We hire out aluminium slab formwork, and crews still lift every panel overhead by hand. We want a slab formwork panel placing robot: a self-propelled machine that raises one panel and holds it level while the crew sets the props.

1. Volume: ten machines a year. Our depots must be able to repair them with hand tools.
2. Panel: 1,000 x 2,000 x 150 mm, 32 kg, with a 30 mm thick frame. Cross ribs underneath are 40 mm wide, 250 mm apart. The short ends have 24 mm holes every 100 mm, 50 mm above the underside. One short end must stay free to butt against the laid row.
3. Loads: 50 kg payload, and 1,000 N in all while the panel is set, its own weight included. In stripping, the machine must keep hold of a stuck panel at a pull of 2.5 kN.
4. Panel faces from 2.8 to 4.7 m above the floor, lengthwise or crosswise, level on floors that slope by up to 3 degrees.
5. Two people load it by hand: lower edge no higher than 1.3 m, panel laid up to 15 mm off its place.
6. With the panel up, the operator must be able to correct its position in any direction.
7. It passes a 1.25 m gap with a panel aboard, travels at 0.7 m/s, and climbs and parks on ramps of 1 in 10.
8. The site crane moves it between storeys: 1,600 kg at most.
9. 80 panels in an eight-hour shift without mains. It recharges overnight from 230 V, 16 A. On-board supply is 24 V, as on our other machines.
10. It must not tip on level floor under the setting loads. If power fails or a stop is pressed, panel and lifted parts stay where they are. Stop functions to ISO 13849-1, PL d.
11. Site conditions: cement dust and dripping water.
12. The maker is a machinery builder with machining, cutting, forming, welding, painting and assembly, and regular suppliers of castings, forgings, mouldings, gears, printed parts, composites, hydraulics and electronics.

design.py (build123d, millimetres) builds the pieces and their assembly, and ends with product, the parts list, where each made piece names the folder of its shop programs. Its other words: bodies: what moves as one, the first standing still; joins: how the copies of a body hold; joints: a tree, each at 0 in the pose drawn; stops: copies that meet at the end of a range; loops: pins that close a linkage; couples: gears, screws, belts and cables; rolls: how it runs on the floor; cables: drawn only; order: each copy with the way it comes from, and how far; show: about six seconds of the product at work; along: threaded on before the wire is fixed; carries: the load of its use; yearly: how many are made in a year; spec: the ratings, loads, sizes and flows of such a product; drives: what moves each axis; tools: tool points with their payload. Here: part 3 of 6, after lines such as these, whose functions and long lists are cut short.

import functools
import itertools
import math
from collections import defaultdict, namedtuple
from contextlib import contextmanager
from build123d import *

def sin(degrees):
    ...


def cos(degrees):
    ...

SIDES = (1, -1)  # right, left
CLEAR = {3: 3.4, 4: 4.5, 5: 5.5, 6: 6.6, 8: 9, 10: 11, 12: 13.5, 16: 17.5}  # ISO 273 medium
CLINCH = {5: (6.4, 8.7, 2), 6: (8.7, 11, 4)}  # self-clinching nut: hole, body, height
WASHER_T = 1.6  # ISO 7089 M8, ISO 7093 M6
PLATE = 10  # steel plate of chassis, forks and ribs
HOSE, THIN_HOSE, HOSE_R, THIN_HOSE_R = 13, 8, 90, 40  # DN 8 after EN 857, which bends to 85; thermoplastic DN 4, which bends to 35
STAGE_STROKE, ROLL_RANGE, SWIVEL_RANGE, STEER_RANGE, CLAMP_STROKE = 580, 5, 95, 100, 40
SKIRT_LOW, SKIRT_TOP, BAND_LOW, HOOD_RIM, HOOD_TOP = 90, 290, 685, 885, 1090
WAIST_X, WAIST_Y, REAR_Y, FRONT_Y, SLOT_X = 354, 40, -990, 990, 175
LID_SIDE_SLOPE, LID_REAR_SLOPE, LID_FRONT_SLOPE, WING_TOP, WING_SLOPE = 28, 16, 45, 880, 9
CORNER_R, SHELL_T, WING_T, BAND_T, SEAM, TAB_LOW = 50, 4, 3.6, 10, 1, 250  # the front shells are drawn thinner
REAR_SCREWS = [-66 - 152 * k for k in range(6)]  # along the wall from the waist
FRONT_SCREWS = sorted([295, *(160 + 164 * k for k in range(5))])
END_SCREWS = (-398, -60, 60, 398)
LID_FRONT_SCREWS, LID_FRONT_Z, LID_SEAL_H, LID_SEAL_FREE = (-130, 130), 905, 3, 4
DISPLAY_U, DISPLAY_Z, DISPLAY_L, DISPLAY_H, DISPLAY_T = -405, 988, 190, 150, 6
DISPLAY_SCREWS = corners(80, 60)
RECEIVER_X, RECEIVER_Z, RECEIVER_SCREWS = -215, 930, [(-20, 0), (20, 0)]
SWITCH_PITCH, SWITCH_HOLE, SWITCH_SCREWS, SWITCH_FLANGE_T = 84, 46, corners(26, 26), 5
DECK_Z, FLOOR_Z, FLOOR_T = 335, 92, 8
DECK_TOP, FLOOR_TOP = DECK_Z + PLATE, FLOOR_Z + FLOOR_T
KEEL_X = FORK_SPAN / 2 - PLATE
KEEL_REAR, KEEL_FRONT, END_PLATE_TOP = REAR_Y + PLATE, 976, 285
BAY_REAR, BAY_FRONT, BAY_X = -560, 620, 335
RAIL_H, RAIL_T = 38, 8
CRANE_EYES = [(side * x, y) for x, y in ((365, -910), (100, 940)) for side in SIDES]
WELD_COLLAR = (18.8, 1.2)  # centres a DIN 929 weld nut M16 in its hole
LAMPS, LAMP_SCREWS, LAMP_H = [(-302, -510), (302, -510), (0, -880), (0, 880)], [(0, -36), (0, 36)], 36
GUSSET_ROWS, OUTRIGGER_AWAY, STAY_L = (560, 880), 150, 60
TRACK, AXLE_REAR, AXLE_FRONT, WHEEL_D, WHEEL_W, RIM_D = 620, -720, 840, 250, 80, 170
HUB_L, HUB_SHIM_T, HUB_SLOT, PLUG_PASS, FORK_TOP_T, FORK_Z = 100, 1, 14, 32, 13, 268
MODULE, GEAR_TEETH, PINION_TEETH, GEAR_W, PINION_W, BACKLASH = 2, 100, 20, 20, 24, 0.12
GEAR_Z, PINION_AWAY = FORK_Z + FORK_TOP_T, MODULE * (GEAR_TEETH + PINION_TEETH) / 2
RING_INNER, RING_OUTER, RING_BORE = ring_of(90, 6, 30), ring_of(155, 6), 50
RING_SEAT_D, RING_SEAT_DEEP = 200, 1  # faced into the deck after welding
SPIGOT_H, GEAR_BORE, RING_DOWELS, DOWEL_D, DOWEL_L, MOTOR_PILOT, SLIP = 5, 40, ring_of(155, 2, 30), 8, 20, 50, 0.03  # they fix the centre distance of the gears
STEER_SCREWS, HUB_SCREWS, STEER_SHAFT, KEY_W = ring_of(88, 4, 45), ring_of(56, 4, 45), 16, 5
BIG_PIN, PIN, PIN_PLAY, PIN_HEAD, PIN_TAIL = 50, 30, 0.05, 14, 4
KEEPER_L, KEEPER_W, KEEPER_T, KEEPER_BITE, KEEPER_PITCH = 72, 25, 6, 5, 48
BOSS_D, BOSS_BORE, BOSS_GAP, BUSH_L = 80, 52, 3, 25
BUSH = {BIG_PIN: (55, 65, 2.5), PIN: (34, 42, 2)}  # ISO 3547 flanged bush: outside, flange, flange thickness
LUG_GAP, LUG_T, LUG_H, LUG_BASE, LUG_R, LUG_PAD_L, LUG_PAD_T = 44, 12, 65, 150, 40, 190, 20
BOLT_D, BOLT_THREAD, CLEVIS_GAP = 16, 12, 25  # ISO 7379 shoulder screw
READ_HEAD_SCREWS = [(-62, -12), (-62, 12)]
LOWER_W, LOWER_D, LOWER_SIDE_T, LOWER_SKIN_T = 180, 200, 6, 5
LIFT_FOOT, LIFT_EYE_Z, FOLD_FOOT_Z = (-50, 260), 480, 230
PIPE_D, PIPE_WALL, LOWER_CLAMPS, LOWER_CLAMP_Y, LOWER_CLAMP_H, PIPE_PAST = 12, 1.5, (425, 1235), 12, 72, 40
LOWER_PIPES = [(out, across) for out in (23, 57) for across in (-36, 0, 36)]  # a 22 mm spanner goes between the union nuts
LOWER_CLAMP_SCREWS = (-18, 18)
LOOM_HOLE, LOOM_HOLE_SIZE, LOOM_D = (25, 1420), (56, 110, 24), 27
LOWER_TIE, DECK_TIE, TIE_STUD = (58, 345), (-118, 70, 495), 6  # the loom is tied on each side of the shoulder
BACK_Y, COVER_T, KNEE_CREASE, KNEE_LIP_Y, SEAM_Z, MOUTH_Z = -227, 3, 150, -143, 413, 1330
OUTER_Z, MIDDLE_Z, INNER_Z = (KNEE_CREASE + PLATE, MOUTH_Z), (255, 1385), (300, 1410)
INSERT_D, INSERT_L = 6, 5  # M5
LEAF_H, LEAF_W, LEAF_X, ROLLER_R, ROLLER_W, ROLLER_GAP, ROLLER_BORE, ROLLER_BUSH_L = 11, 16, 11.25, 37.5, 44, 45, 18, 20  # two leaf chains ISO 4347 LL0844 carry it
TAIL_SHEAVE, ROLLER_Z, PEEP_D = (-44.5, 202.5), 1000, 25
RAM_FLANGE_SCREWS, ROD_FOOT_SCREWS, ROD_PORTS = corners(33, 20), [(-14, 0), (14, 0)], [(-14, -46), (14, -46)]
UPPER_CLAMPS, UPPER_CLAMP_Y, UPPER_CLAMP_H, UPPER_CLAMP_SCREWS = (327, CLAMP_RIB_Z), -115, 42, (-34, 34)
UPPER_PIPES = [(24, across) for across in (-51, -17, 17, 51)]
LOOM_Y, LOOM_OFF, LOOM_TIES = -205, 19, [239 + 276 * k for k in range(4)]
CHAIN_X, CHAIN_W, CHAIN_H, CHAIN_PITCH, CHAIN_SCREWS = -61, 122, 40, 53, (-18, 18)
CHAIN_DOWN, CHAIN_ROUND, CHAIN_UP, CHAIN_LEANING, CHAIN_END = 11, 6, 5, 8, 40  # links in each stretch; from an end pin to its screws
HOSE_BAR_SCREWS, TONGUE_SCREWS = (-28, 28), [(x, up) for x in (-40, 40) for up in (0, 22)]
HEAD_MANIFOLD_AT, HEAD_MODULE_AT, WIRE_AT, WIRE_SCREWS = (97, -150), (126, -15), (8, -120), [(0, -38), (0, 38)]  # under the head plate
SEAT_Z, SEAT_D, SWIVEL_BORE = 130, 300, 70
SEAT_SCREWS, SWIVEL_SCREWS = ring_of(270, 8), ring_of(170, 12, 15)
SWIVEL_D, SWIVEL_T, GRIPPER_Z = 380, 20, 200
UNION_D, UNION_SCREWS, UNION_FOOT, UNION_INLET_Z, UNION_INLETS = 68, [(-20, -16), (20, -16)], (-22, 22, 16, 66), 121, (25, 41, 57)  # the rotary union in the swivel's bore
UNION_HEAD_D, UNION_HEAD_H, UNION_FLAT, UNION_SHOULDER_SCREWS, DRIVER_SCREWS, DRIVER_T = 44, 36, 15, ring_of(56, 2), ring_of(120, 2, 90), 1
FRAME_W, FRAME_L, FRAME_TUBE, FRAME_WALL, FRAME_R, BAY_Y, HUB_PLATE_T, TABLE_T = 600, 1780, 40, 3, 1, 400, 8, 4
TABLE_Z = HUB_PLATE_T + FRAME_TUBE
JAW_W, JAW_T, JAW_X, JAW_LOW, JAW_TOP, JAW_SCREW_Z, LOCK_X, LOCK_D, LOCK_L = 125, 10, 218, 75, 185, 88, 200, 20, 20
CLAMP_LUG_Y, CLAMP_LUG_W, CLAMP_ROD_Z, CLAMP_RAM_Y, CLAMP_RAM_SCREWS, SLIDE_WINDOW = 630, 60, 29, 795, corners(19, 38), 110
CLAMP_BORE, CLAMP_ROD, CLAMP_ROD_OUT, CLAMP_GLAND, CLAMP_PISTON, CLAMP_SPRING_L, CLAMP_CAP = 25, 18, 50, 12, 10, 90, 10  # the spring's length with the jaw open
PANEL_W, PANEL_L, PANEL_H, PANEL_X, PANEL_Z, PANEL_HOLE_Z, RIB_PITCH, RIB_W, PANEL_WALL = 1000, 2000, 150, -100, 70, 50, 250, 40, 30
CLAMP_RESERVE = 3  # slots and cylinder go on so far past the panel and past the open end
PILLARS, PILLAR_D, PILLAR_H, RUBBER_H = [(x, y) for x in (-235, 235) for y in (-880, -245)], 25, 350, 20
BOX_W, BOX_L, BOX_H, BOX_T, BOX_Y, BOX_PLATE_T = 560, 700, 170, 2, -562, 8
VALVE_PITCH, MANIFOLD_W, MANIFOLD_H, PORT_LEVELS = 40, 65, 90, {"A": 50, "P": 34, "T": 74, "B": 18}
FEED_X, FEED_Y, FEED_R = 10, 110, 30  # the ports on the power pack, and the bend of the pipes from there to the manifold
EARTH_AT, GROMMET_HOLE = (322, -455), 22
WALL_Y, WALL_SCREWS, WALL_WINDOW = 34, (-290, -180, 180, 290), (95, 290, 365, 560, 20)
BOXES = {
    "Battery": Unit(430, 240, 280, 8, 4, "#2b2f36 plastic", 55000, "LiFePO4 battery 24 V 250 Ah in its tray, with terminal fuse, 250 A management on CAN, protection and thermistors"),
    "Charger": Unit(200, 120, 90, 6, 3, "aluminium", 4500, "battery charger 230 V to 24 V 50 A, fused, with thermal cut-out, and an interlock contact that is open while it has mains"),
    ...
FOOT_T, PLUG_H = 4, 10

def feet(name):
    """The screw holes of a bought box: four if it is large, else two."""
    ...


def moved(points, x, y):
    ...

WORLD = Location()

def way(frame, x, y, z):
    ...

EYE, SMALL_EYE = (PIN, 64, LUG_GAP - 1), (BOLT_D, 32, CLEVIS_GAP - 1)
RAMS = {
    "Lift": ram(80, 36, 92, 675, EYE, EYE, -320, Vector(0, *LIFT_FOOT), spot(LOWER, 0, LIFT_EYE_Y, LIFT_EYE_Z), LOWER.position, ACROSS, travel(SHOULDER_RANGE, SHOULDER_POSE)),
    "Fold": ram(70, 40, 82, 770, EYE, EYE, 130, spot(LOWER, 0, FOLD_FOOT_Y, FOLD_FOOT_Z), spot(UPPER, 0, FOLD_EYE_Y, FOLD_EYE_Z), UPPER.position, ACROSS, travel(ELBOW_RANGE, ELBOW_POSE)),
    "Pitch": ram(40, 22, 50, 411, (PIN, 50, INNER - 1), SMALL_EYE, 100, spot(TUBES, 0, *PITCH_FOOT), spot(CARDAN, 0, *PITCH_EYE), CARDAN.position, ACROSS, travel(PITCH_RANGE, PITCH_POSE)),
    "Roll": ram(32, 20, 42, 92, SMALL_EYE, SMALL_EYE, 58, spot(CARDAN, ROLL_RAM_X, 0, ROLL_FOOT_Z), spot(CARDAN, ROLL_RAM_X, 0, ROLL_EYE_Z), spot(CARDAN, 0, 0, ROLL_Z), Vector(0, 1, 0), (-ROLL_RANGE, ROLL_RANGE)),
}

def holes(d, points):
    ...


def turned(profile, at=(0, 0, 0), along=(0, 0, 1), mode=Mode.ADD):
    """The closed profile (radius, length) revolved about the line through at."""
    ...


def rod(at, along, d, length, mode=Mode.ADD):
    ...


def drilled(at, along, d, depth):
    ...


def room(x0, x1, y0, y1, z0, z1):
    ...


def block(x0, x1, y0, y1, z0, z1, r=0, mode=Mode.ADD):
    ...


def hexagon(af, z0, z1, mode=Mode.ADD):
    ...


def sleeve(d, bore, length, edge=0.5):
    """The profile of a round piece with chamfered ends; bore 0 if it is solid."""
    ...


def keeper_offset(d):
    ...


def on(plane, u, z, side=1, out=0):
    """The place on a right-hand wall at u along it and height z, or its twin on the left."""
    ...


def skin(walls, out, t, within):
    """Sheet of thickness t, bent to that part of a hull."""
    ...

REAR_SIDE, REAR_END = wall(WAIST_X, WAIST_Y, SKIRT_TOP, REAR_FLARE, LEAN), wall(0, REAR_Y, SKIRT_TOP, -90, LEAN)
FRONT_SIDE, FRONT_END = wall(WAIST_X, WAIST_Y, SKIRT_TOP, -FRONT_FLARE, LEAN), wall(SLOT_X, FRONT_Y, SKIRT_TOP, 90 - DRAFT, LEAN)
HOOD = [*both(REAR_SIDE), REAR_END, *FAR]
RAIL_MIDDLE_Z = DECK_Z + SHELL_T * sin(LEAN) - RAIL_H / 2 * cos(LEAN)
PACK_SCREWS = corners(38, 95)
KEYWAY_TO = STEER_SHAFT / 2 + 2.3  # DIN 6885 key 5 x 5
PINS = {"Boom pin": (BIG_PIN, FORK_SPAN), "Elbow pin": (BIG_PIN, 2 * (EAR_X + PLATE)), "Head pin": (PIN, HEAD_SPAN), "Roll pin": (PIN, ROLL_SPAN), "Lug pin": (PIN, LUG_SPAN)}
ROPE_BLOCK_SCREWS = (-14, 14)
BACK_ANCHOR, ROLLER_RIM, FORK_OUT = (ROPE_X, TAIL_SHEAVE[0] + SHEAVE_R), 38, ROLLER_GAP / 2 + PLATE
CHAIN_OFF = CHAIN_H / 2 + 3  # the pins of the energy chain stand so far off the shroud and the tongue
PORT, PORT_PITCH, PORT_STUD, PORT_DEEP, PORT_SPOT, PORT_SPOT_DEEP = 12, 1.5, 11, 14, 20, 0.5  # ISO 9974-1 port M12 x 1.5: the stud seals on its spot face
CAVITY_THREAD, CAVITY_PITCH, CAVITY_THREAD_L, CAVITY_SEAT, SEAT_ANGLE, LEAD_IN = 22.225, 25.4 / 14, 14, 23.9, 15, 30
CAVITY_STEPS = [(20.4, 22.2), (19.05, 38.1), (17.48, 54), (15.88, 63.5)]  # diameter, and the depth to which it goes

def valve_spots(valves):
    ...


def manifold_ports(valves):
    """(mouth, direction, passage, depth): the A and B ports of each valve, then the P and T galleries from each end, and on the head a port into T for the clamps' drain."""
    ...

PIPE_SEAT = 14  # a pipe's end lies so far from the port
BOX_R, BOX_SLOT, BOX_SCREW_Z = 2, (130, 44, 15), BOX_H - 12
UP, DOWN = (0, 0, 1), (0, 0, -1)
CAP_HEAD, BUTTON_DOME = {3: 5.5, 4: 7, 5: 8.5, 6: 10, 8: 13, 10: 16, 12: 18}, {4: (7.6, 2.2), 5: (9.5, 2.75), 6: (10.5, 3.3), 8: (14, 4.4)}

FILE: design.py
NUTS = {"Nut M10": ("ISO4032 M10", 10, 16, 8.4), "Weld nut": ("DIN 929 weld nut M16", 16, 24, 13), "Lock nut": ("ISO4035 M12", 12, 18, 6)}  # thread, across flats, height
HEX_HEAD, KEY = {6: (10, 4)}, {3: 2.5, 4: 3, 5: 4, 6: 5, 8: 6, 10: 8, 12: 10}


def shank(d, length, top=0):
    return [(0, -length), (d / 2 - 0.5, -length), (d / 2, 0.5 - length), (d / 2, top)]


@functools.cache
def make_cap_screw(d, length):
    r = CAP_HEAD[d] / 2
    with BuildPart() as part:
        turned(shank(d, length) + [(r, 0), (r, 0.9 * d), (r - 0.09 * d, d), (0, d)])
        hexagon(KEY[d], 0.45 * d, d, Mode.SUBTRACT)
    return part.part


@functools.cache
def make_button_screw(d, length):
    across, h = BUTTON_DOME[d]
    with BuildPart() as part:
        turned(shank(d, length) + [(across / 2, 0), (across / 2, 0.15 * h), (0.42 * across, 0.55 * h), (0.24 * across, h), (0, h)])
        hexagon(KEY[d] - 1, 0.4 * h, h, Mode.SUBTRACT)
    return part.part


@functools.cache
def make_sunk_screw(d, length):
    with BuildPart() as part:
        turned(shank(d, length, -0.62 * d) + [(1.12 * d, 0), (0, 0)])
        hexagon(KEY[d] - 1, -0.44 * d, 0, Mode.SUBTRACT)
    return part.part


@functools.cache
def make_bolt(d, length):
    with BuildPart() as part:
        turned(shank(d, length) + [(0, 0)])
        hexagon(HEX_HEAD[d][0], 0, HEX_HEAD[d][1])
    return part.part


@functools.cache
def make_nut(name):
    _, d, across, h = NUTS[name]
    with BuildPart() as part:
        hexagon(across, 0, h)
        if name == "Weld nut":
            rod((0, 0, 0), DOWN, WELD_COLLAR[0] - 0.05, WELD_COLLAR[1])
        drilled((0, 0, h), DOWN, d, h + WELD_COLLAR[1])
    return part.part


SEAT_SCREW_L, LOW_HEAD = 25, 6  # DIN 7984 M10: its head clears the head guard at the end of the pitch cylinder's stroke


@functools.cache
def make_seat_screw():
    r = CAP_HEAD[10] / 2
    with BuildPart() as part:
        turned(shank(10, SEAT_SCREW_L) + [(r, 0), (r, LOW_HEAD - 1), (r - 1, LOW_HEAD), (0, LOW_HEAD)])
        hexagon(7, 1.5, LOW_HEAD, Mode.SUBTRACT)
    return part.part


SHOULDER_THREAD_L, SHOULDER_SCREWS = 18, {CLEVIS_GAP: "Shoulder screw", ROLLER_GAP: "Roller screw"}  # by the gap of the fork


@functools.cache
def make_shoulder_screw(gap):
    length = PLATE + gap
    with BuildPart() as part:
        turned(shank(BOLT_THREAD, length + SHOULDER_THREAD_L, -length) + [(BOLT_D / 2 - 0.02, -length), (BOLT_D / 2 - 0.02, 0.1), (12, 0.1), (12, 11), (0, 11)])
        hexagon(8, 5, 11, Mode.SUBTRACT)
    return part.part


@functools.cache
def make_ring(d, bore, h):
    with BuildPart() as part:
        turned([(bore / 2, 0), (d / 2, 0), (d / 2, h), (bore / 2, h)])
    return part.part


@functools.cache
def make_dowel():
    with BuildPart() as part:
        turned(sleeve(DOWEL_D, 0, DOWEL_L, 0.8))
    return part.part


EYE_SHANK = 27


@functools.cache
def make_eye_bolt():  # DIN 580 M16
    with BuildPart() as part:
        turned(shank(16, EYE_SHANK) + [(17.5, 0), (17.5, 6), (11, 12), (0, 12)])
        with Locations(Pos(0, 0, 30.5) * Rot(0, 90, 0)):
            Torus(24.5, 6)
    return part.part


@functools.cache
def make_insert():  # knurled, and melted in
    with BuildPart() as part:
        turned([(2.5, -INSERT_L), (INSERT_D / 2, -INSERT_L), (INSERT_D / 2, 0), (2.5, 0)])
    return part.part


@functools.cache
def make_clinch_nut(d):
    hole, body, h = CLINCH[d]
    with BuildPart() as part:
        turned([(d / 2, -0.9), (hole / 2, -0.9), (hole / 2, 0), (body / 2, 0), (body / 2, h), (d / 2, h)])
    return part.part


@functools.cache
def make_bush(d):
    outside, flange, t = BUSH[d]
    with BuildPart() as part:
        turned([(d / 2 + 0.02, -BUSH_L), (outside / 2 - 0.5, -BUSH_L), (outside / 2, 1.5 - BUSH_L), (outside / 2, 0), (flange / 2, 0), (flange / 2, t), (d / 2 + 0.02, t)])
    return part.part


# ---- wheel units
RING_Z, RING_H, RING_STEP, RING_TAP = GEAR_Z + GEAR_W, 30, 5, 20


@functools.cache
def make_slewing_inner():
    with BuildPart() as part:
        turned([(RING_BORE / 2, 0.5), (RING_BORE / 2 + 0.5, 0), (62, 0), (62, 13), (66, 17), (62, 21), (62, RING_H), (RING_BORE / 2, RING_H)])
        for x, y in RING_INNER:
            drilled((x, y, 0), UP, 10, RING_TAP + 2)
    return part.part


@functools.cache
def make_slewing_outer():
    top = RING_STEP + RING_H
    with BuildPart() as part:
        turned([(62.1, RING_STEP), (90, RING_STEP), (90, top), (62.1, top), (62.1, 21), (66.1, 17), (62.1, 13)])
        for x, y in RING_OUTER:
            drilled((x, y, top), DOWN, 10, RING_TAP + 2)
        for x, y in RING_DOWELS:
            drilled((x, y, top), DOWN, DOWEL_D, DOWEL_L - PLATE + RING_SEAT_DEEP)
    return part.part


PINION_Z = GEAR_Z + 1
PINION_TOP, STEER_MOTOR_H = PINION_Z + PINION_W - DECK_TOP, 225  # from the deck


@functools.cache
def make_steering_motor():
    with BuildPart() as part:
        turned([(10.1, -PLATE), (MOTOR_PILOT / 2 - 1, -PLATE), (MOTOR_PILOT / 2, 1 - PLATE), (MOTOR_PILOT / 2, 0), (52, 0), (52, 10), (36, 10), (36, 95), (33, 97), (33, 185), (35, 187), (35, STEER_MOTOR_H - 4), (31, STEER_MOTOR_H),
                (10, STEER_MOTOR_H), (10, STEER_MOTOR_H + PLUG_H), (0, STEER_MOTOR_H + PLUG_H), (0, 30.1), (18.1, 30.1), (18.1, 9.9), (10.1, 9.9)])
        for x, y in STEER_SCREWS:
            drilled((x, y, 0), UP, CLEAR[6], 10)
    return part.part


@functools.cache
def make_steering_shaft():
    tip, r = PINION_TOP - PINION_W + 0.5, STEER_SHAFT / 2 - 0.01
    with BuildPart() as part:
        turned([(0, tip), (r, tip), (r, PINION_TOP), (10, PINION_TOP), (10, 10), (18, 10), (18, 30), (0, 30)])
        block(0, KEYWAY_TO - 0.3, 0.01 - KEY_W / 2, KEY_W / 2 - 0.01, tip + 2, PINION_TOP - 2)
        drilled((0, 0, tip), UP, 8, 19)
    return part.part


HUB_TAP = 12


@functools.cache
def make_hub_drive_stator():
    half = HUB_L / 2
    with BuildPart() as part:
        turned([(0, -half), (39, -half), (40, 1 - half), (40, -35), (75, -35), (75, 35), (40, 35), (40, half - 1), (39, half), (0, half)])
        for side in SIDES:
            for x, y in HUB_SCREWS:
                drilled((x, y, side * half), (0, 0, -side), 8, HUB_TAP)
    return part.part


@functools.cache
def make_hub_drive_rotor():
    r, half = RIM_D / 2, WHEEL_W / 2 + 2
    with BuildPart() as part:
        turned([(40.1, -half), (r - 1, -half), (r, 1 - half), (r, half - 1), (r - 1, half), (40.1, half), (40.1, 35.1), (75.5, 35.1), (75.5, -35.1), (40.1, -35.1)])
    return part.part


@functools.cache
def make_tyre():
    with BuildPart() as part:
        Cylinder(WHEEL_D / 2, WHEEL_W)
        fillet(part.edges().filter_by(GeomType.CIRCLE), 12)
        Hole(RIM_D / 2 - 0.045)  # its band is sold some 0.3 tight
    return part.part


@functools.cache
def make_lamp():
    with BuildPart() as part:
        turned([(0, -14), (20, -12), (30, -4), (30, 0), (25, 0), (25, 26), (7, 28), (7, LAMP_H), (0, LAMP_H)])
        block(-9, 9, -44, 44, -FOOT_T, 0, 4)
        for x, y in LAMP_SCREWS:
            drilled((x, y, 0), DOWN, CLEAR[5], FOOT_T)
    return part.part


# ---- cylinders
def eye(size, z):
    hole, outside, width = size
    rod((-width / 2, 0, z), (1, 0, 0), outside, width)


def ram_stations(ram):
    """Along the barrel: where its cap begins, where the piston's room begins and ends, and the piston's length."""
    cap, piston = ram.foot_eye[1] / 2 + (8 if ram.foot_eye == SMALL_EYE else 38), 0.45 * ram.bore
    top = ram.barrel_end - 0.5 * ram.bore
    return cap, top - piston - (ram.open - ram.shut), top, piston


def valve_side(ram):
    return math.copysign(1, ram.valve_z)


VALVE_BLOCK_W, VALVE_BLOCK_H, VALVE_BLOCK_L, PORT_BOSS = 56, 40, 70, 10  # holds a cylinder's holding and relief valves


def valve_port(name, k):
    """Where hose port k (-1 or 1) of a cylinder lies, and the way it faces; the lift cylinder's sensors are plugged at 0."""
    ram = RAMS[name]
    out, z = valve_side(ram) * (ram.tube / 2 + 22), abs(ram.valve_z)
    if name == "Lift":
        return Vector(VALVE_BLOCK_W / 2 + PORT_BOSS * abs(k), out, z + 22 * k), Vector(1, 0, 0)
    return Vector(k * 14, out, z - VALVE_BLOCK_L / 2 - PORT_BOSS), Vector(0, 0, -1)

@functools.cache
def make_barrel(name):
    ram = RAMS[name]
    cap, low, top, piston = ram_stations(ram)
    r, end, side = ram.tube / 2, ram.barrel_end, valve_side(ram)
    z, out, feed = abs(ram.valve_z), side * (r + 22), -20 if name == "Fold" else 0
    with BuildPart() as part:
        turned([(0, cap), (r - 3, cap), (r, cap + 3), (r, end - 2), (r - 2, end), (ram.rod / 2 + 0.05, end), (ram.rod / 2 + 0.05, top), (ram.bore / 2, top), (ram.bore / 2, low), (0, low)])
        eye(ram.foot_eye, 0)
        neck = min(ram.foot_eye[2], 0.6 * ram.tube) / 2 - 1
        block(-neck, neck, -0.35 * ram.foot_eye[1], 0.35 * ram.foot_eye[1], 0, cap + 1)
        drilled((-100, 0, 0), (1, 0, 0), ram.foot_eye[0] + 0.04, 200)
        block(-VALVE_BLOCK_W / 2, VALVE_BLOCK_W / 2, *sorted((side * (r - 3), side * (r + VALVE_BLOCK_H))), z - VALVE_BLOCK_L / 2, z + VALVE_BLOCK_L / 2)
        if z + VALVE_BLOCK_L / 2 < top:  # pipe to the rod side
            rod((feed, out, z), UP, 12, end - 28 - z)
            rod((feed, out + side * 9, end - 28), (-feed / 2, -out, 0), 18, abs(out) + 9 - ram.bore / 2 + abs(feed) / 20)
        for at, outward in (valve_port(name, k) for k in SIDES):
            rod(at, -outward, 19, PORT_BOSS)
            drilled(at, -outward, PORT, PORT_DEEP)
    return part.part


@functools.cache
def make_rod(name):
    ram = RAMS[name]
    cap, low, top, piston = ram_stations(ram)
    tail, neck, r = low - ram.shut, -ram.rod_eye[1] / 2 + 3, ram.rod / 2
    with BuildPart() as part:
        turned([(0, tail), (ram.bore / 2 - 0.05, tail), (ram.bore / 2 - 0.05, tail + piston), (r, tail + piston), (r, neck - 14), (0.4 * ram.rod_eye[2], neck), (0, neck)])
        eye(ram.rod_eye, 0)
        drilled((-50, 0, 0), (1, 0, 0), ram.rod_eye[0] + 0.04, 100)
    return part.part


RAM_FLANGE_T, TELESCOPE_PISTON = 20, (885, 915)


@functools.cache
def make_telescope_barrel():
    low, top = MIDDLE_Z[0], TELESCOPE_PISTON[1]
    with BuildPart() as part:
        block(-42, 42, -29, 29, low, low + RAM_FLANGE_T, 8)
        rod((0, 0, low), UP, 50, top + 30 - low)
        block(-FORK_OUT, FORK_OUT, -16, 16, top + 25, ROLLER_Z + 16)
        block(-ROLLER_GAP / 2, ROLLER_GAP / 2, -16, 16, ROLLER_Z - ROLLER_RIM - 3, ROLLER_Z + 16, mode=Mode.SUBTRACT)
        drilled((0, 0, ROLLER_Z), (-1, 0, 0), BOLT_D, FORK_OUT)
        drilled((0, 0, ROLLER_Z), (1, 0, 0), BOLT_THREAD, FORK_OUT)
        drilled((0, 0, low), UP, 25.1, 100)
        drilled((0, 0, TELESCOPE_PISTON[0] - STAGE_STROKE), UP, 40, top - TELESCOPE_PISTON[0] + STAGE_STROKE)
        for x, y in RAM_FLANGE_SCREWS:
            drilled((x, y, low), UP, 8, RAM_FLANGE_T)
    return part.part


@functools.cache
def make_telescope_rod():  # hollow: oil enters at its foot
    foot = OUTER_Z[0]
    with BuildPart() as part:
        turned([(0, foot), (22, foot), (22, foot + 20), (12.5, foot + 22), (12.5, TELESCOPE_PISTON[0]), (19.95, TELESCOPE_PISTON[0]), (19.95, TELESCOPE_PISTON[1]), (0, TELESCOPE_PISTON[1])])
        for x, y in ROD_FOOT_SCREWS:
            drilled((x, y, foot), UP, 8, 17)
        out, back = ROD_PORTS[1]
        block(-12, 12, back, -20, foot, foot + 20)
        block(-out - 12, out + 12, back - 12, back + 12, foot, foot + 20, 11)
        for x, y in ROD_PORTS:
            drilled((x, y, foot), UP, PORT, PORT_DEEP)
    return part.part


TELESCOPE_VALVE_X, TELESCOPE_VALVE_W, TELESCOPE_VALVE_H, HOLLOW_SCREW_L = (-96, 36), 44, 46, 68
TELESCOPE_VALVE_Y, TELESCOPE_VALVE_Z = ROD_PORTS[0][1], KNEE_CREASE - TELESCOPE_VALVE_H
TELESCOPE_VALVE_PORTS = [((TELESCOPE_VALVE_X[0], TELESCOPE_VALVE_Y + side * 10, KNEE_CREASE - TELESCOPE_VALVE_H / 2 + side * 9), (-1, 0, 0)) for side in SIDES]
TELESCOPE_VALVE_PLUG = (TELESCOPE_VALVE_X[1] + 62, TELESCOPE_VALVE_Y, KNEE_CREASE - 22)


@functools.cache
def make_telescope_valve():  # under the boom's base; its neck seals on the rod's foot, so that no hose lies between it and the cylinder
    (left, right), y, out = TELESCOPE_VALVE_X, TELESCOPE_VALVE_Y, ROD_PORTS[1][0]
    with BuildPart() as part:
        block(left, right, y - TELESCOPE_VALVE_W / 2, y + TELESCOPE_VALVE_W / 2, TELESCOPE_VALVE_Z, KNEE_CREASE - 0.5)
        block(-out - 12, out + 12, y - 12, y + 12, TELESCOPE_VALVE_Z, OUTER_Z[0], 11)
        turned([(0, 0), (7, 0), (7, 8), (18, 8), (18, 52), (11, 52), (11, 62), (0, 62)], TELESCOPE_VALVE_PLUG, (-1, 0, 0))  # the seat valve's coil
        for x in (-74, -46):
            rod((x, y, TELESCOPE_VALVE_Z), DOWN, 22, 14)  # the holding valves' caps
        for x, y in ROD_PORTS:
            drilled((x, y, TELESCOPE_VALVE_Z), UP, PORT + 0.5, OUTER_Z[0] - TELESCOPE_VALVE_Z)
        for at, outward in TELESCOPE_VALVE_PORTS:
            drilled(at, -Vector(outward), PORT, PORT_DEEP)
    return part.part


@functools.cache
def make_hollow_screw():  # its cross holes are left out
    with BuildPart() as part:
        turned(shank(PORT, HOLLOW_SCREW_L) + [(0, 0)])
        hexagon(17, 0, 6)
        drilled((0, 0, -HOLLOW_SCREW_L), UP, 6, HOLLOW_SCREW_L - 10)
    return part.part


# A clamp's spring, of 3.6 mm chrome-silicon wire, 24.5 across and 85 long when solid, presses with 500 N when the jaw is shut, and with 850 N at 970 MPa when it is open. 60 bar pull with 1400 N.
CLAMP_RAM_W, CLAMP_RAM_H, CLAMP_GLAND_Y = 50, 39, CLAMP_LUG_Y + CLAMP_ROD_OUT
CLAMP_ROOM = CLAMP_RESERVE + CLAMP_PISTON + CLAMP_STROKE + CLAMP_SPRING_L
CLAMP_SWITCH, SWITCH_TAP = Plane((CLAMP_RAM_W / 2, CLAMP_GLAND_Y + 20, TABLE_Z - CLAMP_RAM_H / 2), x_dir=(0, 1, 0), z_dir=(1, 0, 0)), 6  # beside the piston when the jaw is shut
CLAMP_SWITCH_SCREWS = [CLAMP_SWITCH.from_local_coords((u, v, 0)) for u, v in feet("Clamp switch")]


@functools.cache
def make_clamp_barrel():
    with BuildPart() as part:
        block(-CLAMP_RAM_W / 2, CLAMP_RAM_W / 2, CLAMP_GLAND_Y, CLAMP_GLAND_Y + CLAMP_GLAND + CLAMP_ROOM + CLAMP_CAP, TABLE_Z - CLAMP_RAM_H, TABLE_Z, 2)
        drilled((0, CLAMP_GLAND_Y, CLAMP_ROD_Z), (0, 1, 0), CLAMP_ROD + 0.1, CLAMP_GLAND)
        drilled((0, CLAMP_GLAND_Y + CLAMP_GLAND, CLAMP_ROD_Z), (0, 1, 0), CLAMP_BORE, CLAMP_ROOM)
        for x, y in moved(CLAMP_RAM_SCREWS, 0, CLAMP_RAM_Y):
            drilled((x, y, TABLE_Z), DOWN, CLEAR[5], CLAMP_RAM_H)
        for at in CLAMP_SWITCH_SCREWS:
            drilled(at, -CLAMP_SWITCH.z_dir, 4, SWITCH_TAP + 2)
    return part.part


@functools.cache
def make_clamp_rod():  # its tail guides the spring, and bottoms on the cap
    front, r, piston, guide = CLAMP_ROD_OUT + CLAMP_GLAND + CLAMP_RESERVE, CLAMP_ROD / 2, CLAMP_BORE / 2 - 0.05, 8
    back = front + CLAMP_PISTON
    with BuildPart() as part:
        turned([(3, 0), (r, 0), (r, front), (piston, front), (piston, back), (guide, back), (guide, back + CLAMP_SPRING_L), (0, back + CLAMP_SPRING_L), (0, 14), (3, 14)], (0, CLAMP_LUG_Y, CLAMP_ROD_Z), (0, 1, 0))
    return part.part


# ---- fittings on the booms
@functools.cache
def make_read_head():
    with BuildPart() as part:
        block(-74, -52, -20, 20, -16, 0, 3)
        for x, y in READ_HEAD_SCREWS:
            drilled((x, y, 0), DOWN, 5, 9)
    return part.part


def pipe_clamp(h, pipes, screws, length):  # sold in layers that the screws draw together
    with BuildPart() as part:
        with BuildSketch(Plane.XY):
            with Locations((h / 2, 0)):
                RectangleRounded(h, length, 4)
            holes(PIPE_D, pipes)
        extrude(amount=15, both=True)
        for y in screws:
            drilled((0, y, 0), (1, 0, 0), CLEAR[6], h)
    return part.part


@functools.cache
def make_lower_pipe_clamp():
    return pipe_clamp(LOWER_CLAMP_H, LOWER_PIPES, LOWER_CLAMP_SCREWS, 112)


@functools.cache
def make_upper_pipe_clamp():
    return pipe_clamp(UPPER_CLAMP_H, UPPER_PIPES, UPPER_CLAMP_SCREWS, 130)


COUPLING_L = 62


@functools.cache
def make_hose_coupling(hose=HOSE):
    r = hose / 2 + 3
    with BuildPart() as part:
        hexagon(22, -14, 2)  # ISO 8434-1 nut 12L
        hexagon(19, 6, 14)
        turned([(0, 0), (7.5, 0), (7.5, 22), (r, 24), (r, COUPLING_L - 2), (r - 1.5, COUPLING_L), (0, COUPLING_L)])
        drilled((0, 0, 0), DOWN, PIPE_D, 14)
        drilled((0, 0, 0), UP, (hose + 1) // 2, COUPLING_L)
    return part.part


ADAPTER_L = 24


@functools.cache
def make_port_adapter(bore=6):
    with BuildPart() as part:
        turned(shank(PORT, PORT_STUD) + [(0, 0)])
        hexagon(17, 0, 7)
        if bore:
            rod((0, 0, 0), UP, 14, ADAPTER_L)
            drilled((0, 0, -PORT_STUD), UP, bore, PORT_STUD + ADAPTER_L)
    return part.part


FERRULE_L, ELBOW_OUT, ELBOW_R, HOSE_BORE = 36, 44, 18, 7


def hose_stud():
    """The stud and union nut of a hose fitting."""
    turned(shank(PORT, PORT_STUD) + [(7, 0), (7, ADAPTER_L), (0, ADAPTER_L)])
    hexagon(17, 0, 7)
    hexagon(19, 10, ADAPTER_L)


def ferrule(at, along):
    turned([(0, 0), (7.5, 0), (9.5, 2), (9.5, FERRULE_L - 2), (8, FERRULE_L), (0, FERRULE_L)], at, along)


@functools.cache
def make_hose_end():  # the stud goes in first, and the nut joins the hose to it; drawn as one
    with BuildPart() as part:
        hose_stud()
        rod((0, 0, 0), UP, 10, COUPLING_L)
        ferrule((0, 0, COUPLING_L - FERRULE_L), UP)
        drilled((0, 0, -PORT_STUD), UP, HOSE_BORE, PORT_STUD + COUPLING_L)
    return part.part


@functools.cache
def make_hose_elbow():  # its nut is drawn up once it points the hose's way; drawn as one
    with BuildPart() as part:
        hose_stud()
        ferrule((COUPLING_L - FERRULE_L, 0, ELBOW_OUT), (1, 0, 0))
        with BuildLine() as middle:
            FilletPolyline((0, 0, -PORT_STUD), (0, 0, ELBOW_OUT), (COUPLING_L, 0, ELBOW_OUT), radius=ELBOW_R)
        for d, mode in ((10, Mode.ADD), (HOSE_BORE, Mode.SUBTRACT)):
            with BuildSketch(Plane.XY.offset(-PORT_STUD)):
                Circle(d / 2)
            sweep(path=middle.line, mode=mode)
    return part.part


@functools.cache
def make_pipe_stud():
    with BuildPart() as part:
        turned(shank(PORT, PORT_STUD) + [(9, 0), (9, PIPE_SEAT), (0, PIPE_SEAT)])
        hexagon(19, 0, 7)
        hexagon(22, PIPE_SEAT - 2, 2 * PIPE_SEAT)  # ISO 8434-1 nut 12L
        drilled((0, 0, PIPE_SEAT), UP, PIPE_D, PIPE_SEAT)
        drilled((0, 0, -PORT_STUD), UP, HOSE_BORE, PORT_STUD + PIPE_SEAT)
    return part.part


VALVE_H = 92


@functools.cache
def make_cartridge_valve():  # a land with its seal lies under each port; the seals are left out
    lands = [d / 2 - 0.04 for d, _ in CAVITY_STEPS[:0:-1]] + [CAVITY_THREAD / 2]
    necks = [corner for port, below, above in zip("APB", lands, lands[1:]) for corner in
             ((below, -PORT_LEVELS[port] - 7), (4.5, -PORT_LEVELS[port] - 4), (4.5, 3 - PORT_LEVELS[port]), (above, 5 - PORT_LEVELS[port]))]
    nose = 1 - CAVITY_STEPS[-1][1]
    with BuildPart() as part:
        turned([(0, nose), (lands[0], nose), *necks, (lands[-1], 10), (18, 10), (18, 45), (16, 46), (18, 47), (18, 82), (7, 82), (7, VALVE_H), (0, VALVE_H)])
        hexagon(25.4, 0, 9)
    return part.part


ANCHOR_L, ADJUST, ADJUSTER_L, ANCHOR_STUD, ROPE_BLOCK_T = 26, 8, 42, 22, 8.5


@functools.cache
def make_rope_anchor():
    with BuildPart() as part:
        turned(shank(8, PLATE) + [(4.9, 0), (4.9, ANCHOR_L - 4), (3, ANCHOR_L), (0, ANCHOR_L)])
    return part.part


@functools.cache
def make_chain_anchor(stud):
    with BuildPart() as part:
        turned(shank(10, stud) + [(0, 0)])
        block(-10, 10, -LEAF_H / 2, LEAF_H / 2, 0, ANCHOR_L, 1)
    return part.part


@functools.cache
def make_rope_block():
    with BuildPart() as part:
        block(-10, 10, -24, 24, -ROPE_BLOCK_T, 0, 2)
        for y in ROPE_BLOCK_SCREWS:
            drilled((0, y, 0), DOWN, 6, ROPE_BLOCK_T)
    return part.part


CHEEK_T, CHEEK_GAP = 3, 22  # of a chain link; the next link's cheek turns in the gap


def chain_cheeks(pin_z, toward, outer, length):
    """Two cheeks round a pin, running on along z: the outer ones have the holes, the inner ones the studs."""
    far = CHAIN_W / 2 - (0 if outer else CHEEK_T + 0.1)
    for side in SIDES:
        rod((side * far, 0, pin_z), (-side, 0, 0), CHAIN_H, CHEEK_T)
        block(*sorted((side * far, side * (far - CHEEK_T))), -CHAIN_H / 2, CHAIN_H / 2, *sorted((pin_z, pin_z + toward * length)))
        rod((side * CHAIN_W / 2, 0, pin_z), (-side, 0, 0), 10.2 if outer else 10, CHEEK_T + 1, Mode.SUBTRACT if outer else Mode.ADD)
        block(*sorted((side * CHAIN_W / 2, side * (CHAIN_W / 2 - 2 * CHEEK_T))), -CHAIN_H / 2, CHAIN_H / 2, *sorted((pin_z + toward * CHEEK_GAP, pin_z + toward * length)))


@functools.cache
def make_chain_link():
    inside, middle = CHAIN_W / 2 - CHEEK_T - 1, CHAIN_PITCH - CHEEK_GAP
    with BuildPart() as part:
        chain_cheeks(0, 1, True, middle)
        chain_cheeks(CHAIN_PITCH, -1, False, middle)
        for side in SIDES:
            block(-inside, inside, *sorted((side * 15, side * 19)), CHEEK_GAP, 2 * CHEEK_GAP)
    return part.part


@functools.cache
def make_chain_bracket(outer):
    inside, screwed = CHAIN_W / 2 - 1, TONGUE_SCREWS if outer else [(x, 0) for x in CHAIN_SCREWS]
    length = CHAIN_END + screwed[-1][1] + 10
    with BuildPart() as part:
        chain_cheeks(0, 1, outer, length)
        block(-inside, inside, CHAIN_OFF - 6, CHAIN_OFF, CHAIN_END - 12, length)
        for x, up in screwed:
            drilled((x, CHAIN_OFF, CHAIN_END + up), (0, -1, 0), 5 if outer else CLEAR[5], 6)
    return part.part


@functools.cache
def make_cable_tie():
    with BuildPart() as part:
        rod((0, -5, LOOM_OFF), (0, 1, 0), LOOM_D + 3, 10)
        turned(shank(5, TIE_STUD) + [(5, 0), (5, LOOM_OFF), (0, LOOM_OFF)])
        drilled((0, -6, LOOM_OFF), (0, 1, 0), LOOM_D, 12)
    return part.part


@functools.cache
def make_cable_bush():
    half = FRAME_TUBE / 2
    with BuildPart() as part:
        turned([(9, -half - 3), (10.3, -half - 3), (11.3, -half - 0.3), (10.9, -half - 0.3), (10.9, half), (14, half), (14, half + 2), (9, half + 2)])
    return part.part


TRIMS = {  # the opening, and how thick its edge is
    "Edge trim": ((WALL_WINDOW[1] - WALL_WINDOW[0], WALL_WINDOW[3] - WALL_WINDOW[2], WALL_WINDOW[4]), COVER_T),
    "Slot trim": (BOX_SLOT, BOX_T + BOX_PLATE_T),
    "Loom trim": (LOOM_HOLE_SIZE, LOWER_SIDE_T),
}


@functools.cache
def make_trim(name):
    (length, w, r), sheet = TRIMS[name]
    with BuildPart() as part:
        for z, t, over in ((-2, 2, 5), (0, sheet, 0), (sheet, 2, 5)):
            with BuildSketch(Plane.XY.offset(z)):
                RectangleRounded(length + 2 * over, w + 2 * over, r + over)
                RectangleRounded(length - 4, w - 4, r - 2, mode=Mode.SUBTRACT)
            extrude(amount=t)
    return part.part


@functools.cache
def make_lid_seal():  # at its free height
    with BuildPart() as part:
        skin(HOOD, 0, SHELL_T, room(-900, 900, -1100, WAIST_Y - SEAM, HOOD_RIM - LID_SEAL_H, HOOD_RIM - LID_SEAL_H + LID_SEAL_FREE))
    return part.part


@functools.cache
def make_grommet():
    r = GROMMET_HOLE / 2
    with BuildPart() as part:
        turned([(r - 4, -3), (r - 0.5, -3), (r + 1, 0), (r, 0), (r, PLATE), (r + 3, PLATE), (r + 3, PLATE + 2), (r - 4, PLATE + 2)])
    return part.part


@functools.cache
def make_earth_lug():
    with BuildPart() as part:
        turned([(3.2, 0), (6.5, 0), (6.5, WASHER_T), (3.2, WASHER_T)])
        block(-3, 3, 5, 12, 0, WASHER_T)
        block(-3, 3, 11, 24, 0, 6)
    return part.part


@functools.cache
def make_hose_bar():
    with BuildPart() as part:
        block(-40, 40, -8, 8, -8, 0, 3)
        for x in HOSE_BAR_SCREWS:
            drilled((x, 0, 0), DOWN, 5, 8)
    return part.part


WIRE_SENSOR_H = 62


@functools.cache
def make_draw_wire_sensor():
    with BuildPart() as part:
        block(-20, 20, -44, 44, 0, FOOT_T, 4)
        block(-20, 20, -32, 32, 0, WIRE_SENSOR_H, 6)
        for x, y in WIRE_SCREWS:
            drilled((x, y, 0), UP, CLEAR[4], FOOT_T)
    return part.part


@functools.cache
def make_wire_anchor():
    with BuildPart() as part:
        turned(shank(5, 10) + [(6, 0), (6, 18), (0, 18)])
        block(-4, 4, -48, 0, 10, 16)
        block(-16, 16, -54, -44, 6, 18, 3)
    return part.part


# ---- swivel and panel
SWIVEL_LOW, SWIVEL_UNDER = SEAT_Z + PLATE, GRIPPER_Z - SWIVEL_T
WORM_X, WORM_Z, WORM_END = 178, 146, 265


@functools.cache
def make_swivel_housing():
    r, top = SEAT_D / 2, SWIVEL_UNDER - 1
    with BuildPart() as part:
        turned([(SWIVEL_BORE / 2, SWIVEL_LOW), (r, SWIVEL_LOW), (r, top), (105.1, top), (105.1, 168), (111.1, 162), (105.1, 156), (105.1, 149.9), (SWIVEL_BORE / 2, 149.9)])
        block(r - 14, WORM_X, -60, 60, SWIVEL_LOW, top - 4)
        turned([(0, -80), (24, -80), (27, -70), (27, 75), (32, 77), (32, 140), (29, 142), (29, WORM_END - 3), (26, WORM_END), (0, WORM_END)], (WORM_X, 0, WORM_Z), (0, 1, 0))
        for x, y in SEAT_SCREWS:
            drilled((x, y, SWIVEL_LOW), UP, 10, 18)
    return part.part


@functools.cache
def make_swivel_ring():
    r = SWIVEL_D / 2
    with BuildPart() as part:
        turned([(SWIVEL_BORE / 2, 150), (105, 150), (105, 156), (111, 162), (105, 168), (105, SWIVEL_UNDER), (r - 2, SWIVEL_UNDER), (r, SWIVEL_UNDER + 2), (r, GRIPPER_Z), (SWIVEL_BORE / 2, GRIPPER_Z)])
        for x, y in SWIVEL_SCREWS:
            drilled((x, y, GRIPPER_Z), DOWN, 10, 20)
    return part.part


UNION_SPLIT, UNION_TOP = GRIPPER_Z - 4, GRIPPER_Z + HUB_PLATE_T
UNION_OUTLETS = [(12, 26), (-12, 26), (0, 12)]  # feed, drain and cable: across its head, and above its shoulder


@functools.cache
def make_union_stator():  # feed, drain and cable enter its foot from the right; its passages and rings are left out
    with BuildPart() as part:
        turned([(0, SWIVEL_LOW), (UNION_D / 2, SWIVEL_LOW), (UNION_D / 2, UNION_SPLIT), (15.05, UNION_SPLIT), (15.05, SWIVEL_LOW + 15), (0, SWIVEL_LOW + 15)])
        block(*UNION_FOOT, UNION_INLET_Z - 8, SWIVEL_LOW, 3)
        for x, y in UNION_SCREWS:
            drilled((x, y, SWIVEL_LOW), UP, 6, 12)
    return part.part


@functools.cache
def make_union_rotor():
    r, head, top = UNION_D / 2, UNION_HEAD_D / 2, UNION_TOP + UNION_HEAD_H
    with BuildPart() as part:
        turned([(0, SWIVEL_LOW + 15.1), (15, SWIVEL_LOW + 15.1), (15, UNION_SPLIT + 0.1), (r, UNION_SPLIT + 0.1), (r, UNION_TOP), (head, UNION_TOP), (head, top - 1), (head - 1, top), (0, top)])
        with BuildSketch(Plane.XY.offset(UNION_TOP)):
            with Locations((0, -head)):
                Rectangle(UNION_HEAD_D, 2 * (head - UNION_FLAT))  # the face of its outlets
        extrude(amount=UNION_HEAD_H, mode=Mode.SUBTRACT)
        for x, y in UNION_SHOULDER_SCREWS:
            drilled((x, y, UNION_TOP), DOWN, 4, 9)
    return part.part


@functools.cache
def make_slab_panel():
    x, y, wall_t, ply = PANEL_W / 2, PANEL_L / 2, PANEL_WALL, 18
    with BuildPart() as part:
        block(-x, x, -y, y, 0, PANEL_H)
        block(-x - 6, x + 6, -y - 6, y + 6, PANEL_H - 14, PANEL_H)  # the lip round the facing
        edges = [-y + wall_t, *(k * RIB_PITCH + s * RIB_W / 2 for k in range(-3, 4) for s in (-1, 1)), y - wall_t]
        for low, high in zip(edges[::2], edges[1::2]):
            block(wall_t - x, x - wall_t, low, high, 0, PANEL_H - ply, mode=Mode.SUBTRACT)
        for side in SIDES:
            for k in range(-4, 5):
                drilled((100 * k, side * y, PANEL_HOLE_Z), (0, -side, 0), LOCK_D + 4, wall_t)
            with BuildSketch():  # the gusset plates at the three middle ribs
                with Locations(*[(side * (x - wall_t - 35), k * RIB_PITCH) for k in (-1, 0, 1)]):
                    Rectangle(70, 100)
            extrude(amount=10)
            for k in (-1, 0, 1):
                drilled((side * (x - wall_t - 35), k * RIB_PITCH, 0), UP, 20, 20)
            with BuildSketch(Plane.YZ.offset(side * (x - wall_t / 2))):
                with Locations((-375, 85), (375, 85)):
                    SlotOverall(130, 42)
                with Locations((-860, 80), (860, 80)):
                    SlotOverall(90, 44, rotation=70)
                with Locations((-125, 45), (125, 45)):
                    Circle(12)
            extrude(amount=wall_t / 2, both=True, mode=Mode.SUBTRACT)
    return part.part


# ---- supply and controls
def plug_at(name, k):
    unit = BOXES[name]
    return ((k - (unit.plugs - 1) / 2) * unit.l / unit.plugs, 0, unit.h + PLUG_H)


@functools.cache
def make_box(name):
    unit = BOXES[name]
    x, y = unit.l / 2, unit.w / 2
    with BuildPart() as part:
        block(-x, x, -y - 2.4 * unit.screw, y + 2.4 * unit.screw, 0, FOOT_T, 3)
        block(-x, x, -y, y, 0, unit.h, min(6, y / 2))
        if unit.look == "aluminium":  # cooling fins
            for v in (side * row for side in SIDES for row in range(21, int(y) - 5, 10)):
                block(-x, x, v - 3, v + 3, unit.h - 12, unit.h, mode=Mode.SUBTRACT)
        for k in range(unit.plugs):
            rod(plug_at(name, k), DOWN, min(20, 0.7 * unit.l / unit.plugs, 0.6 * unit.w), PLUG_H)
        for u, v in feet(name):
            drilled((u, v, 0), UP, CLEAR[unit.screw], FOOT_T)
    return part.part


PACK_AXIS_Z, PACK_PORTS, PACK_PLUGS = 120, [(FEED_X, FEED_Y, MANIFOLD_H - PORT_LEVELS[p]) for p in "PT"], [(150, -20, 225), (150, 20, 225), (0, 0, 260)]


@functools.cache
def make_power_pack():
    with BuildPart() as part:
        block(-55, 55, -110, 110, 0, 9, 6)
        block(-55, 55, -75, 75, 0, 195, 4)
        turned([(0, 0), (72, 0), (72, 250), (62, 262), (62, 290), (0, 290)], (0, 0, PACK_AXIS_Z), (1, 0, 0))  # motor
        block(120, 180, -40, 40, PACK_AXIS_Z, 215, 5)
        tank = room(-345, -55, -100, 100, PACK_AXIS_Z - 100, PACK_AXIS_Z + 110)
        add(tank.fillet(20, tank.edges().filter_by(Axis.X)))
        rod((-290, 0, PACK_AXIS_Z), UP, 46, 135)  # filler with filter
        rod((0, 0, 190), UP, 38, 60)  # main valve
        block(-30, 30, 40, 240, 170, 195, 4)  # filter and hand pump stand ahead of the control box, and are reached under the lid
        block(-45, 45, 190, 240, 170, 300, 4)
        rod((22, 215, 300), UP, 42, 120)
        rod((-22, 215, 300), UP, 30, 90)
        block(FEED_X - 16, FEED_X + 16, 70, FEED_Y, 0, 75, 2)
        for at in PACK_PORTS:
            drilled(at, (0, -1, 0), PORT, PORT_DEEP)
        for at in PACK_PLUGS:
            rod(at, DOWN, 16, 12)
        for x, y in PACK_SCREWS:
            drilled((x, y, 0), UP, CLEAR[8], 9)
    return part.part


@functools.cache
def make_rubber_buffer():
    with BuildPart() as part:
        turned(shank(8, 10) + [(15, 0), (15, RUBBER_H), (4, RUBBER_H), (4, RUBBER_H - 10), (0, RUBBER_H - 10)])
    return part.part


@functools.cache
def make_display():  # its case behind the lid is left out
    with BuildPart() as part:
        block(-DISPLAY_L / 2, DISPLAY_L / 2, -DISPLAY_H / 2, DISPLAY_H / 2, 0, DISPLAY_T, 4)
        block(-76, 76, -50, 56, DISPLAY_T - 1.5, DISPLAY_T, mode=Mode.SUBTRACT)
        for x, y in DISPLAY_SCREWS:
            drilled((x, y, 0), UP, 4, 5)
    return part.part


@functools.cache
def make_display_glass():
    with BuildPart() as part:
        block(-74.8, 74.8, -48.8, 54.8, DISPLAY_T - 1.5, DISPLAY_T - 0.2)
    return part.part


@functools.cache
def make_receiver():
    upright = Vector(0, cos(LID_FRONT_SLOPE), sin(LID_FRONT_SLOPE))
    with BuildPart() as part:
        turned([(0, -40), (35, -40), (35, 105), (32, 110), (23, 112), (23, 132), (20, 136), (3.5, 138), (3.5, 250), (0, 252)], along=upright)
        split(bisect_by=Plane.XY)
        for x, y in RECEIVER_SCREWS:
            drilled((x, y, 0), UP, 5, 10)
    return part.part


PANEL_THREAD_L = 16


def flanged_unit(profile):
    turned([(0, -40), (SWITCH_HOLE / 2 - 0.5, -40), (SWITCH_HOLE / 2 - 0.5, SWITCH_FLANGE_T), *profile])
    block(-34, 34, -34, 34, 0, SWITCH_FLANGE_T, 6)
    for x, y in SWITCH_SCREWS:
        drilled((x, y, 0), UP, CLEAR[5], SWITCH_FLANGE_T)


@functools.cache
def make_stop_button():
    with BuildPart() as part:
        turned([(0, -40), (9.5, -40), (9.5, -PANEL_THREAD_L), (11, -PANEL_THREAD_L), (11, 0), (15, 0), (15, 10), (9, 12), (9, 18), (20, 18), (20, 24), (13, 30), (0, 31)])
    return part.part


@functools.cache
def make_isolator():
    with BuildPart() as part:
        flanged_unit([(28, SWITCH_FLANGE_T), (28, 12), (11, 14), (11, 20), (0, 20)])
        block(-26, 26, -5, 5, 18, 36, 3)
    return part.part


@functools.cache
def make_charge_inlet():
    with BuildPart() as part:
        flanged_unit([(26, SWITCH_FLANGE_T), (26, 30), (23, 34), (0, 34)])
    return part.part


@functools.cache
def make_panel_nut():
    with BuildPart() as part:
        hexagon(28, 0, 5)
        drilled((0, 0, 0), UP, 22, 5)
    return part.part


# ================================================================ where each copy goes, in the order of assembly
PLACES, BODIES, JOINS, STEPS = defaultdict(list), defaultdict(list), [], [[]]
JOINTS, LOOPS, COUPLES, STOPS, DRIVES = [], [], [], [], []
X, Y, Z = Vector(1, 0, 0), Vector(0, 1, 0), Vector(0, 0, 1)


def copy(piece, body, place):
    PLACES[piece].append(place)
    BODIES[body].append(name := f"{piece}-{len(PLACES[piece])}")
    return name


def step(names, *moves, **more):
    """The copies come in by these moves, given from their place outward."""
    route = {"path": list(moves)} if len(moves) > 1 else {"from": moves[0].normalized(), "travel": moves[0].length} if moves else {}
    STEPS[-1].append({"put": names, **route, **more})


def put(piece, body, place, *moves, aside=None, **joins):
    name = copy(piece, body, place)
    step([name], *moves, **({"aside": aside} if aside else {}))
    JOINS.extend([name, other, kind] for kind, others in joins.items() for other in others)
    return name


@contextmanager
def group(name):
    STEPS.append([])
    yield [f"@{name}"]
    steps = STEPS.pop()
    STEPS[-1].append({"group": name, "steps": steps})


def out(place, far):
    return way(place, 0, 0, 1) * far


def screws(kind, d, length, body, frame, points=((0, 0),), z=0, then=(), **more):
    """Screws whose heads bear at height z of the frame; then: their further way out."""
    names = [copy(f"{kind} M{d}x{length}", body, frame * Pos(x, y, z)) for x, y in points]
    step(names, out(frame, length + 5), *then, **more)
    return names


def on_washers(washer, kind, d, length, body, frame, points=((0, 0),), z=0, t=WASHER_T):
    step([copy(washer, body, frame * Pos(x, y, z)) for x, y in points], out(frame, 30))
    screws(kind, d, length, body, frame, points, z + t)


def facing(frame, at, normal, x_dir=None):
    return frame * Plane(at, x_dir=x_dir, z_dir=normal).location


def lengthwise(x):
    """A plate in the y-z plane, from x to the right."""
    return Plane.YZ.offset(x).location


def crosswise(y):
    """A plate in the x-z plane, from y to the rear."""
    return Plane.XZ.offset(-y).location


def pair(inner, t):
    """Where the right and the left of two plates begin."""
    return ((1, inner), (-1, -inner - t))


def keeper_pin(piece, body, frame, then=()):
    """The pin goes in against the frame's z, and its keeper comes from -y."""
    d, span = PINS[piece]
    name = put(piece, body, frame * Pos(0, 0, -span / 2 - PIN_TAIL), out(frame, span + 30))
    seat = frame * Pos(0, -keeper_offset(d), span / 2)
    put("Keeper", body, seat, way(frame, 0, -1, 0) * (KEEPER_BITE + 1), out(frame, 40))
    screws("Cap screw", 8, 14 if piece == "Head pin" else 16, body, seat, [(s * KEEPER_PITCH / 2, 0) for s in SIDES], KEEPER_T, then)
    return name


def pin_frame(frame, at, side, toward):
    """For a pin along x that goes in from that side, with its keeper at the angle given in the y-z plane."""
    keeper = Vector(0, cos(toward), sin(toward))
    return facing(frame, at, X * side, -keeper.cross(X * side))


def lugs(name, body, frame, pad_shift=0):
    """Two lugs on a pad, welded aside: the frame's origin is the pin's middle, z its axis, -y toward the pad."""
    with group(name) as bracket:
        pad = put("Lug pad", body, facing(frame, (pad_shift, -LUG_H - LUG_PAD_T, 0), Y, Z))
        for _, z in pair(LUG_GAP / 2, LUG_T):
            put("Lug", body, frame * Pos(0, 0, z), way(frame, 0, 1, 0) * 50, weld=[pad])
    return bracket, pad


def bushes(piece, body, frame, half, host, sideways):
    for side in SIDES:
        place = facing(frame, (0, 0, side * half), Z * side)
        put(piece, body, place, out(place, BUSH_L + 0.5), sideways, press=[host])


def shoulder_screw(body, frame, at, normal, gap=CLEVIS_GAP):
    place, seat = (facing(frame, Vector(at) + toward * (gap / 2 + PLATE), toward) for toward in (normal, -normal))
    put(SHOULDER_SCREWS[gap], body, place, out(place, gap + 31))
    put("Lock nut", body, seat, out(seat, 12))


def trim(piece, body, place):
    step([copy(piece, body, place)], in_place="wound")  # a band from the roll, pushed round the opening's edge by hand


def box(name, body, place, length, *moves):
    unit = put(name, body, place, *(moves or [out(place, 400)]))
    screws("Cap screw", BOXES[name].screw, length, body, place, feet(name), FOOT_T)
    return unit


def joint(name, kind, on, moves, at, axis, limits=None, **more):
    JOINTS.append({"name": name, "type": kind, "on": on, "moves": moves, "at": at, "axis": axis, **({"range": list(limits)} if limits else {}), **more})


def drive(name, by, rated, peak, speed, brake=True):
    DRIVES.append({"joint": name, "by": by, "rated": rated, "peak": peak, "speed": speed, "brake": brake})


def cylinder(name, base, driven, move):
    """A cylinder's barrel swings on the base link, its rod slides in it, and the rod's eye closes the loop."""
    ram, barrel, piston = RAMS[name], f"{name.lower()} barrel", f"{name.lower()} rod"
    rod_place, axis = ram.place * Pos(0, 0, ram.length), way(ram.place, 1, 0, 0)
    parts = [copy(f"{name} barrel", barrel, ram.place), copy(f"{name} rod", piston, rod_place)]
    step(parts, move)
    joint(f"{name.lower()} swing", "hinge", base, barrel, ram.place.position, axis)
    joint(f"{name.lower()} stroke", "slide", barrel, piston, ram.place.position, out(ram.place, 1), (ram.shut - ram.length, ram.open - ram.length))
    LOOPS.append({"between": [piston, driven], "at": rod_place.position, "axis": axis})
    return parts


def fitting(piece, body, port, toward=None, far=15):
    """A fitting in a port; an elbow points its hose the way given. Gives the mouth where the hose or pipe begins."""
    place = Plane(port.position, x_dir=toward, z_dir=out(port, 1)).location
    put(piece, body, place, out(port, far))
    return facing(place, (COUPLING_L, 0, ELBOW_OUT), X) if toward else place * Pos(0, 0, {"Hose end": COUPLING_L, "Pipe stud": PIPE_SEAT}.get(piece, ADAPTER_L))

def ram_port(name, k):
    return facing(RAMS[name].place, *valve_port(name, k))


def ram_fittings(name, piece, toward=None):
    return [fitting(piece, f"{name.lower()} barrel", ram_port(name, k), toward) for k in SIDES]


def manifold_group(name, valves, body, place, fittings):
    """A manifold with its valves and fittings, put together on the bench; fittings: for each port a piece, or the way that an elbow points."""
    with group(name) as fitted:
        put(name.capitalize(), body, place)
        step([copy("Cartridge valve", body, place * Pos(x, 0, MANIFOLD_H)) for x in valve_spots(valves)], out(place, 90))
        ports = [facing(place, Vector(at) + Vector(along) * PORT_SPOT_DEEP, -Vector(along)) for at, along, *_ in manifold_ports(valves)]
        mouths = [fitting(kind, body, port) if isinstance(kind, str) else fitting("Hose elbow", body, port, kind) for port, kind in zip(ports, fittings)]
    return fitted, ports, mouths


# ---- chassis weldment
C = "chassis"
floor = put("Floor", C, Pos(0, 0, FLOOR_Z))
LIFT_LUGS = pin_frame(WORLD, (0, *LIFT_FOOT), 1, 180)
LIFT_WALL_Y = LIFT_FOOT[0] - LUG_H - LUG_PAD_T
lift_wall = put("Bulkhead", C, crosswise(LIFT_WALL_Y), Z * 50, weld=[floor])
under_deck = [put("Lift stay", C, Pos(0, LIFT_WALL_Y - PLATE, 0) * lengthwise(x), Z * 300, weld=[floor, lift_wall]) for _, x in pair(LUG_GAP / 2, PLATE)]
bracket, pad = lugs("lift bracket", C, LIFT_LUGS, 20)
step(bracket, Y * 100)
JOINS.append([pad, lift_wall, "weld"])
keels = [put("Keel", C, lengthwise(x), X * side * 200, weld=[floor, lift_wall]) for side, x in pair(KEEL_X, PLATE)]
for y in (BAY_REAR + PLATE, BAY_FRONT):
    put("Bulkhead", C, crosswise(y), Z * 300, weld=[floor, *keels])
for y in (AXLE_REAR - OUTRIGGER_AWAY, BAY_REAR + PLATE / 2, BAY_FRONT - PLATE / 2, AXLE_FRONT - OUTRIGGER_AWAY):
    for side, keel in zip(SIDES, keels):
        under_deck.append(put("Outrigger", C, Pos(0, y, 0) * Rot(0, 0, 90 - 90 * side) * crosswise(PLATE / 2), Z * 300, weld=[floor, keel]))
for side, y in ((-1, KEEL_REAR), (1, KEEL_FRONT + PLATE)):
    put("End plate", C, crosswise(y), Y * side * 50, weld=[floor, *keels])
with group("deck") as deck_plate:
    deck = put("Deck", C, Pos(0, 0, DECK_Z))
    for x, y in CRANE_EYES:
        put("Weld nut", C, facing(WORLD, (x, y, DECK_Z), -Z, Y), Z * -30, weld=[deck])
step(deck_plate, Z * 100)
JOINS += [[deck, other, "weld"] for other in keels + under_deck]
RAILS = [("Rear rail", REAR_SIDE, REAR_SCREWS, SIDES, SHELL_T), ("Front rail", FRONT_SIDE, FRONT_SCREWS, SIDES, WING_T), ("End rail", REAR_END, END_SCREWS, (1,), SHELL_T)]
for piece, plane, row, sides, t in RAILS:
    for side in sides:
        place = on(plane, (row[0] + row[-1]) / 2, RAIL_MIDDLE_Z, side, -t - RAIL_T).location
        put(piece, C, place, out(place, 100) - Z * 10, weld=[deck])
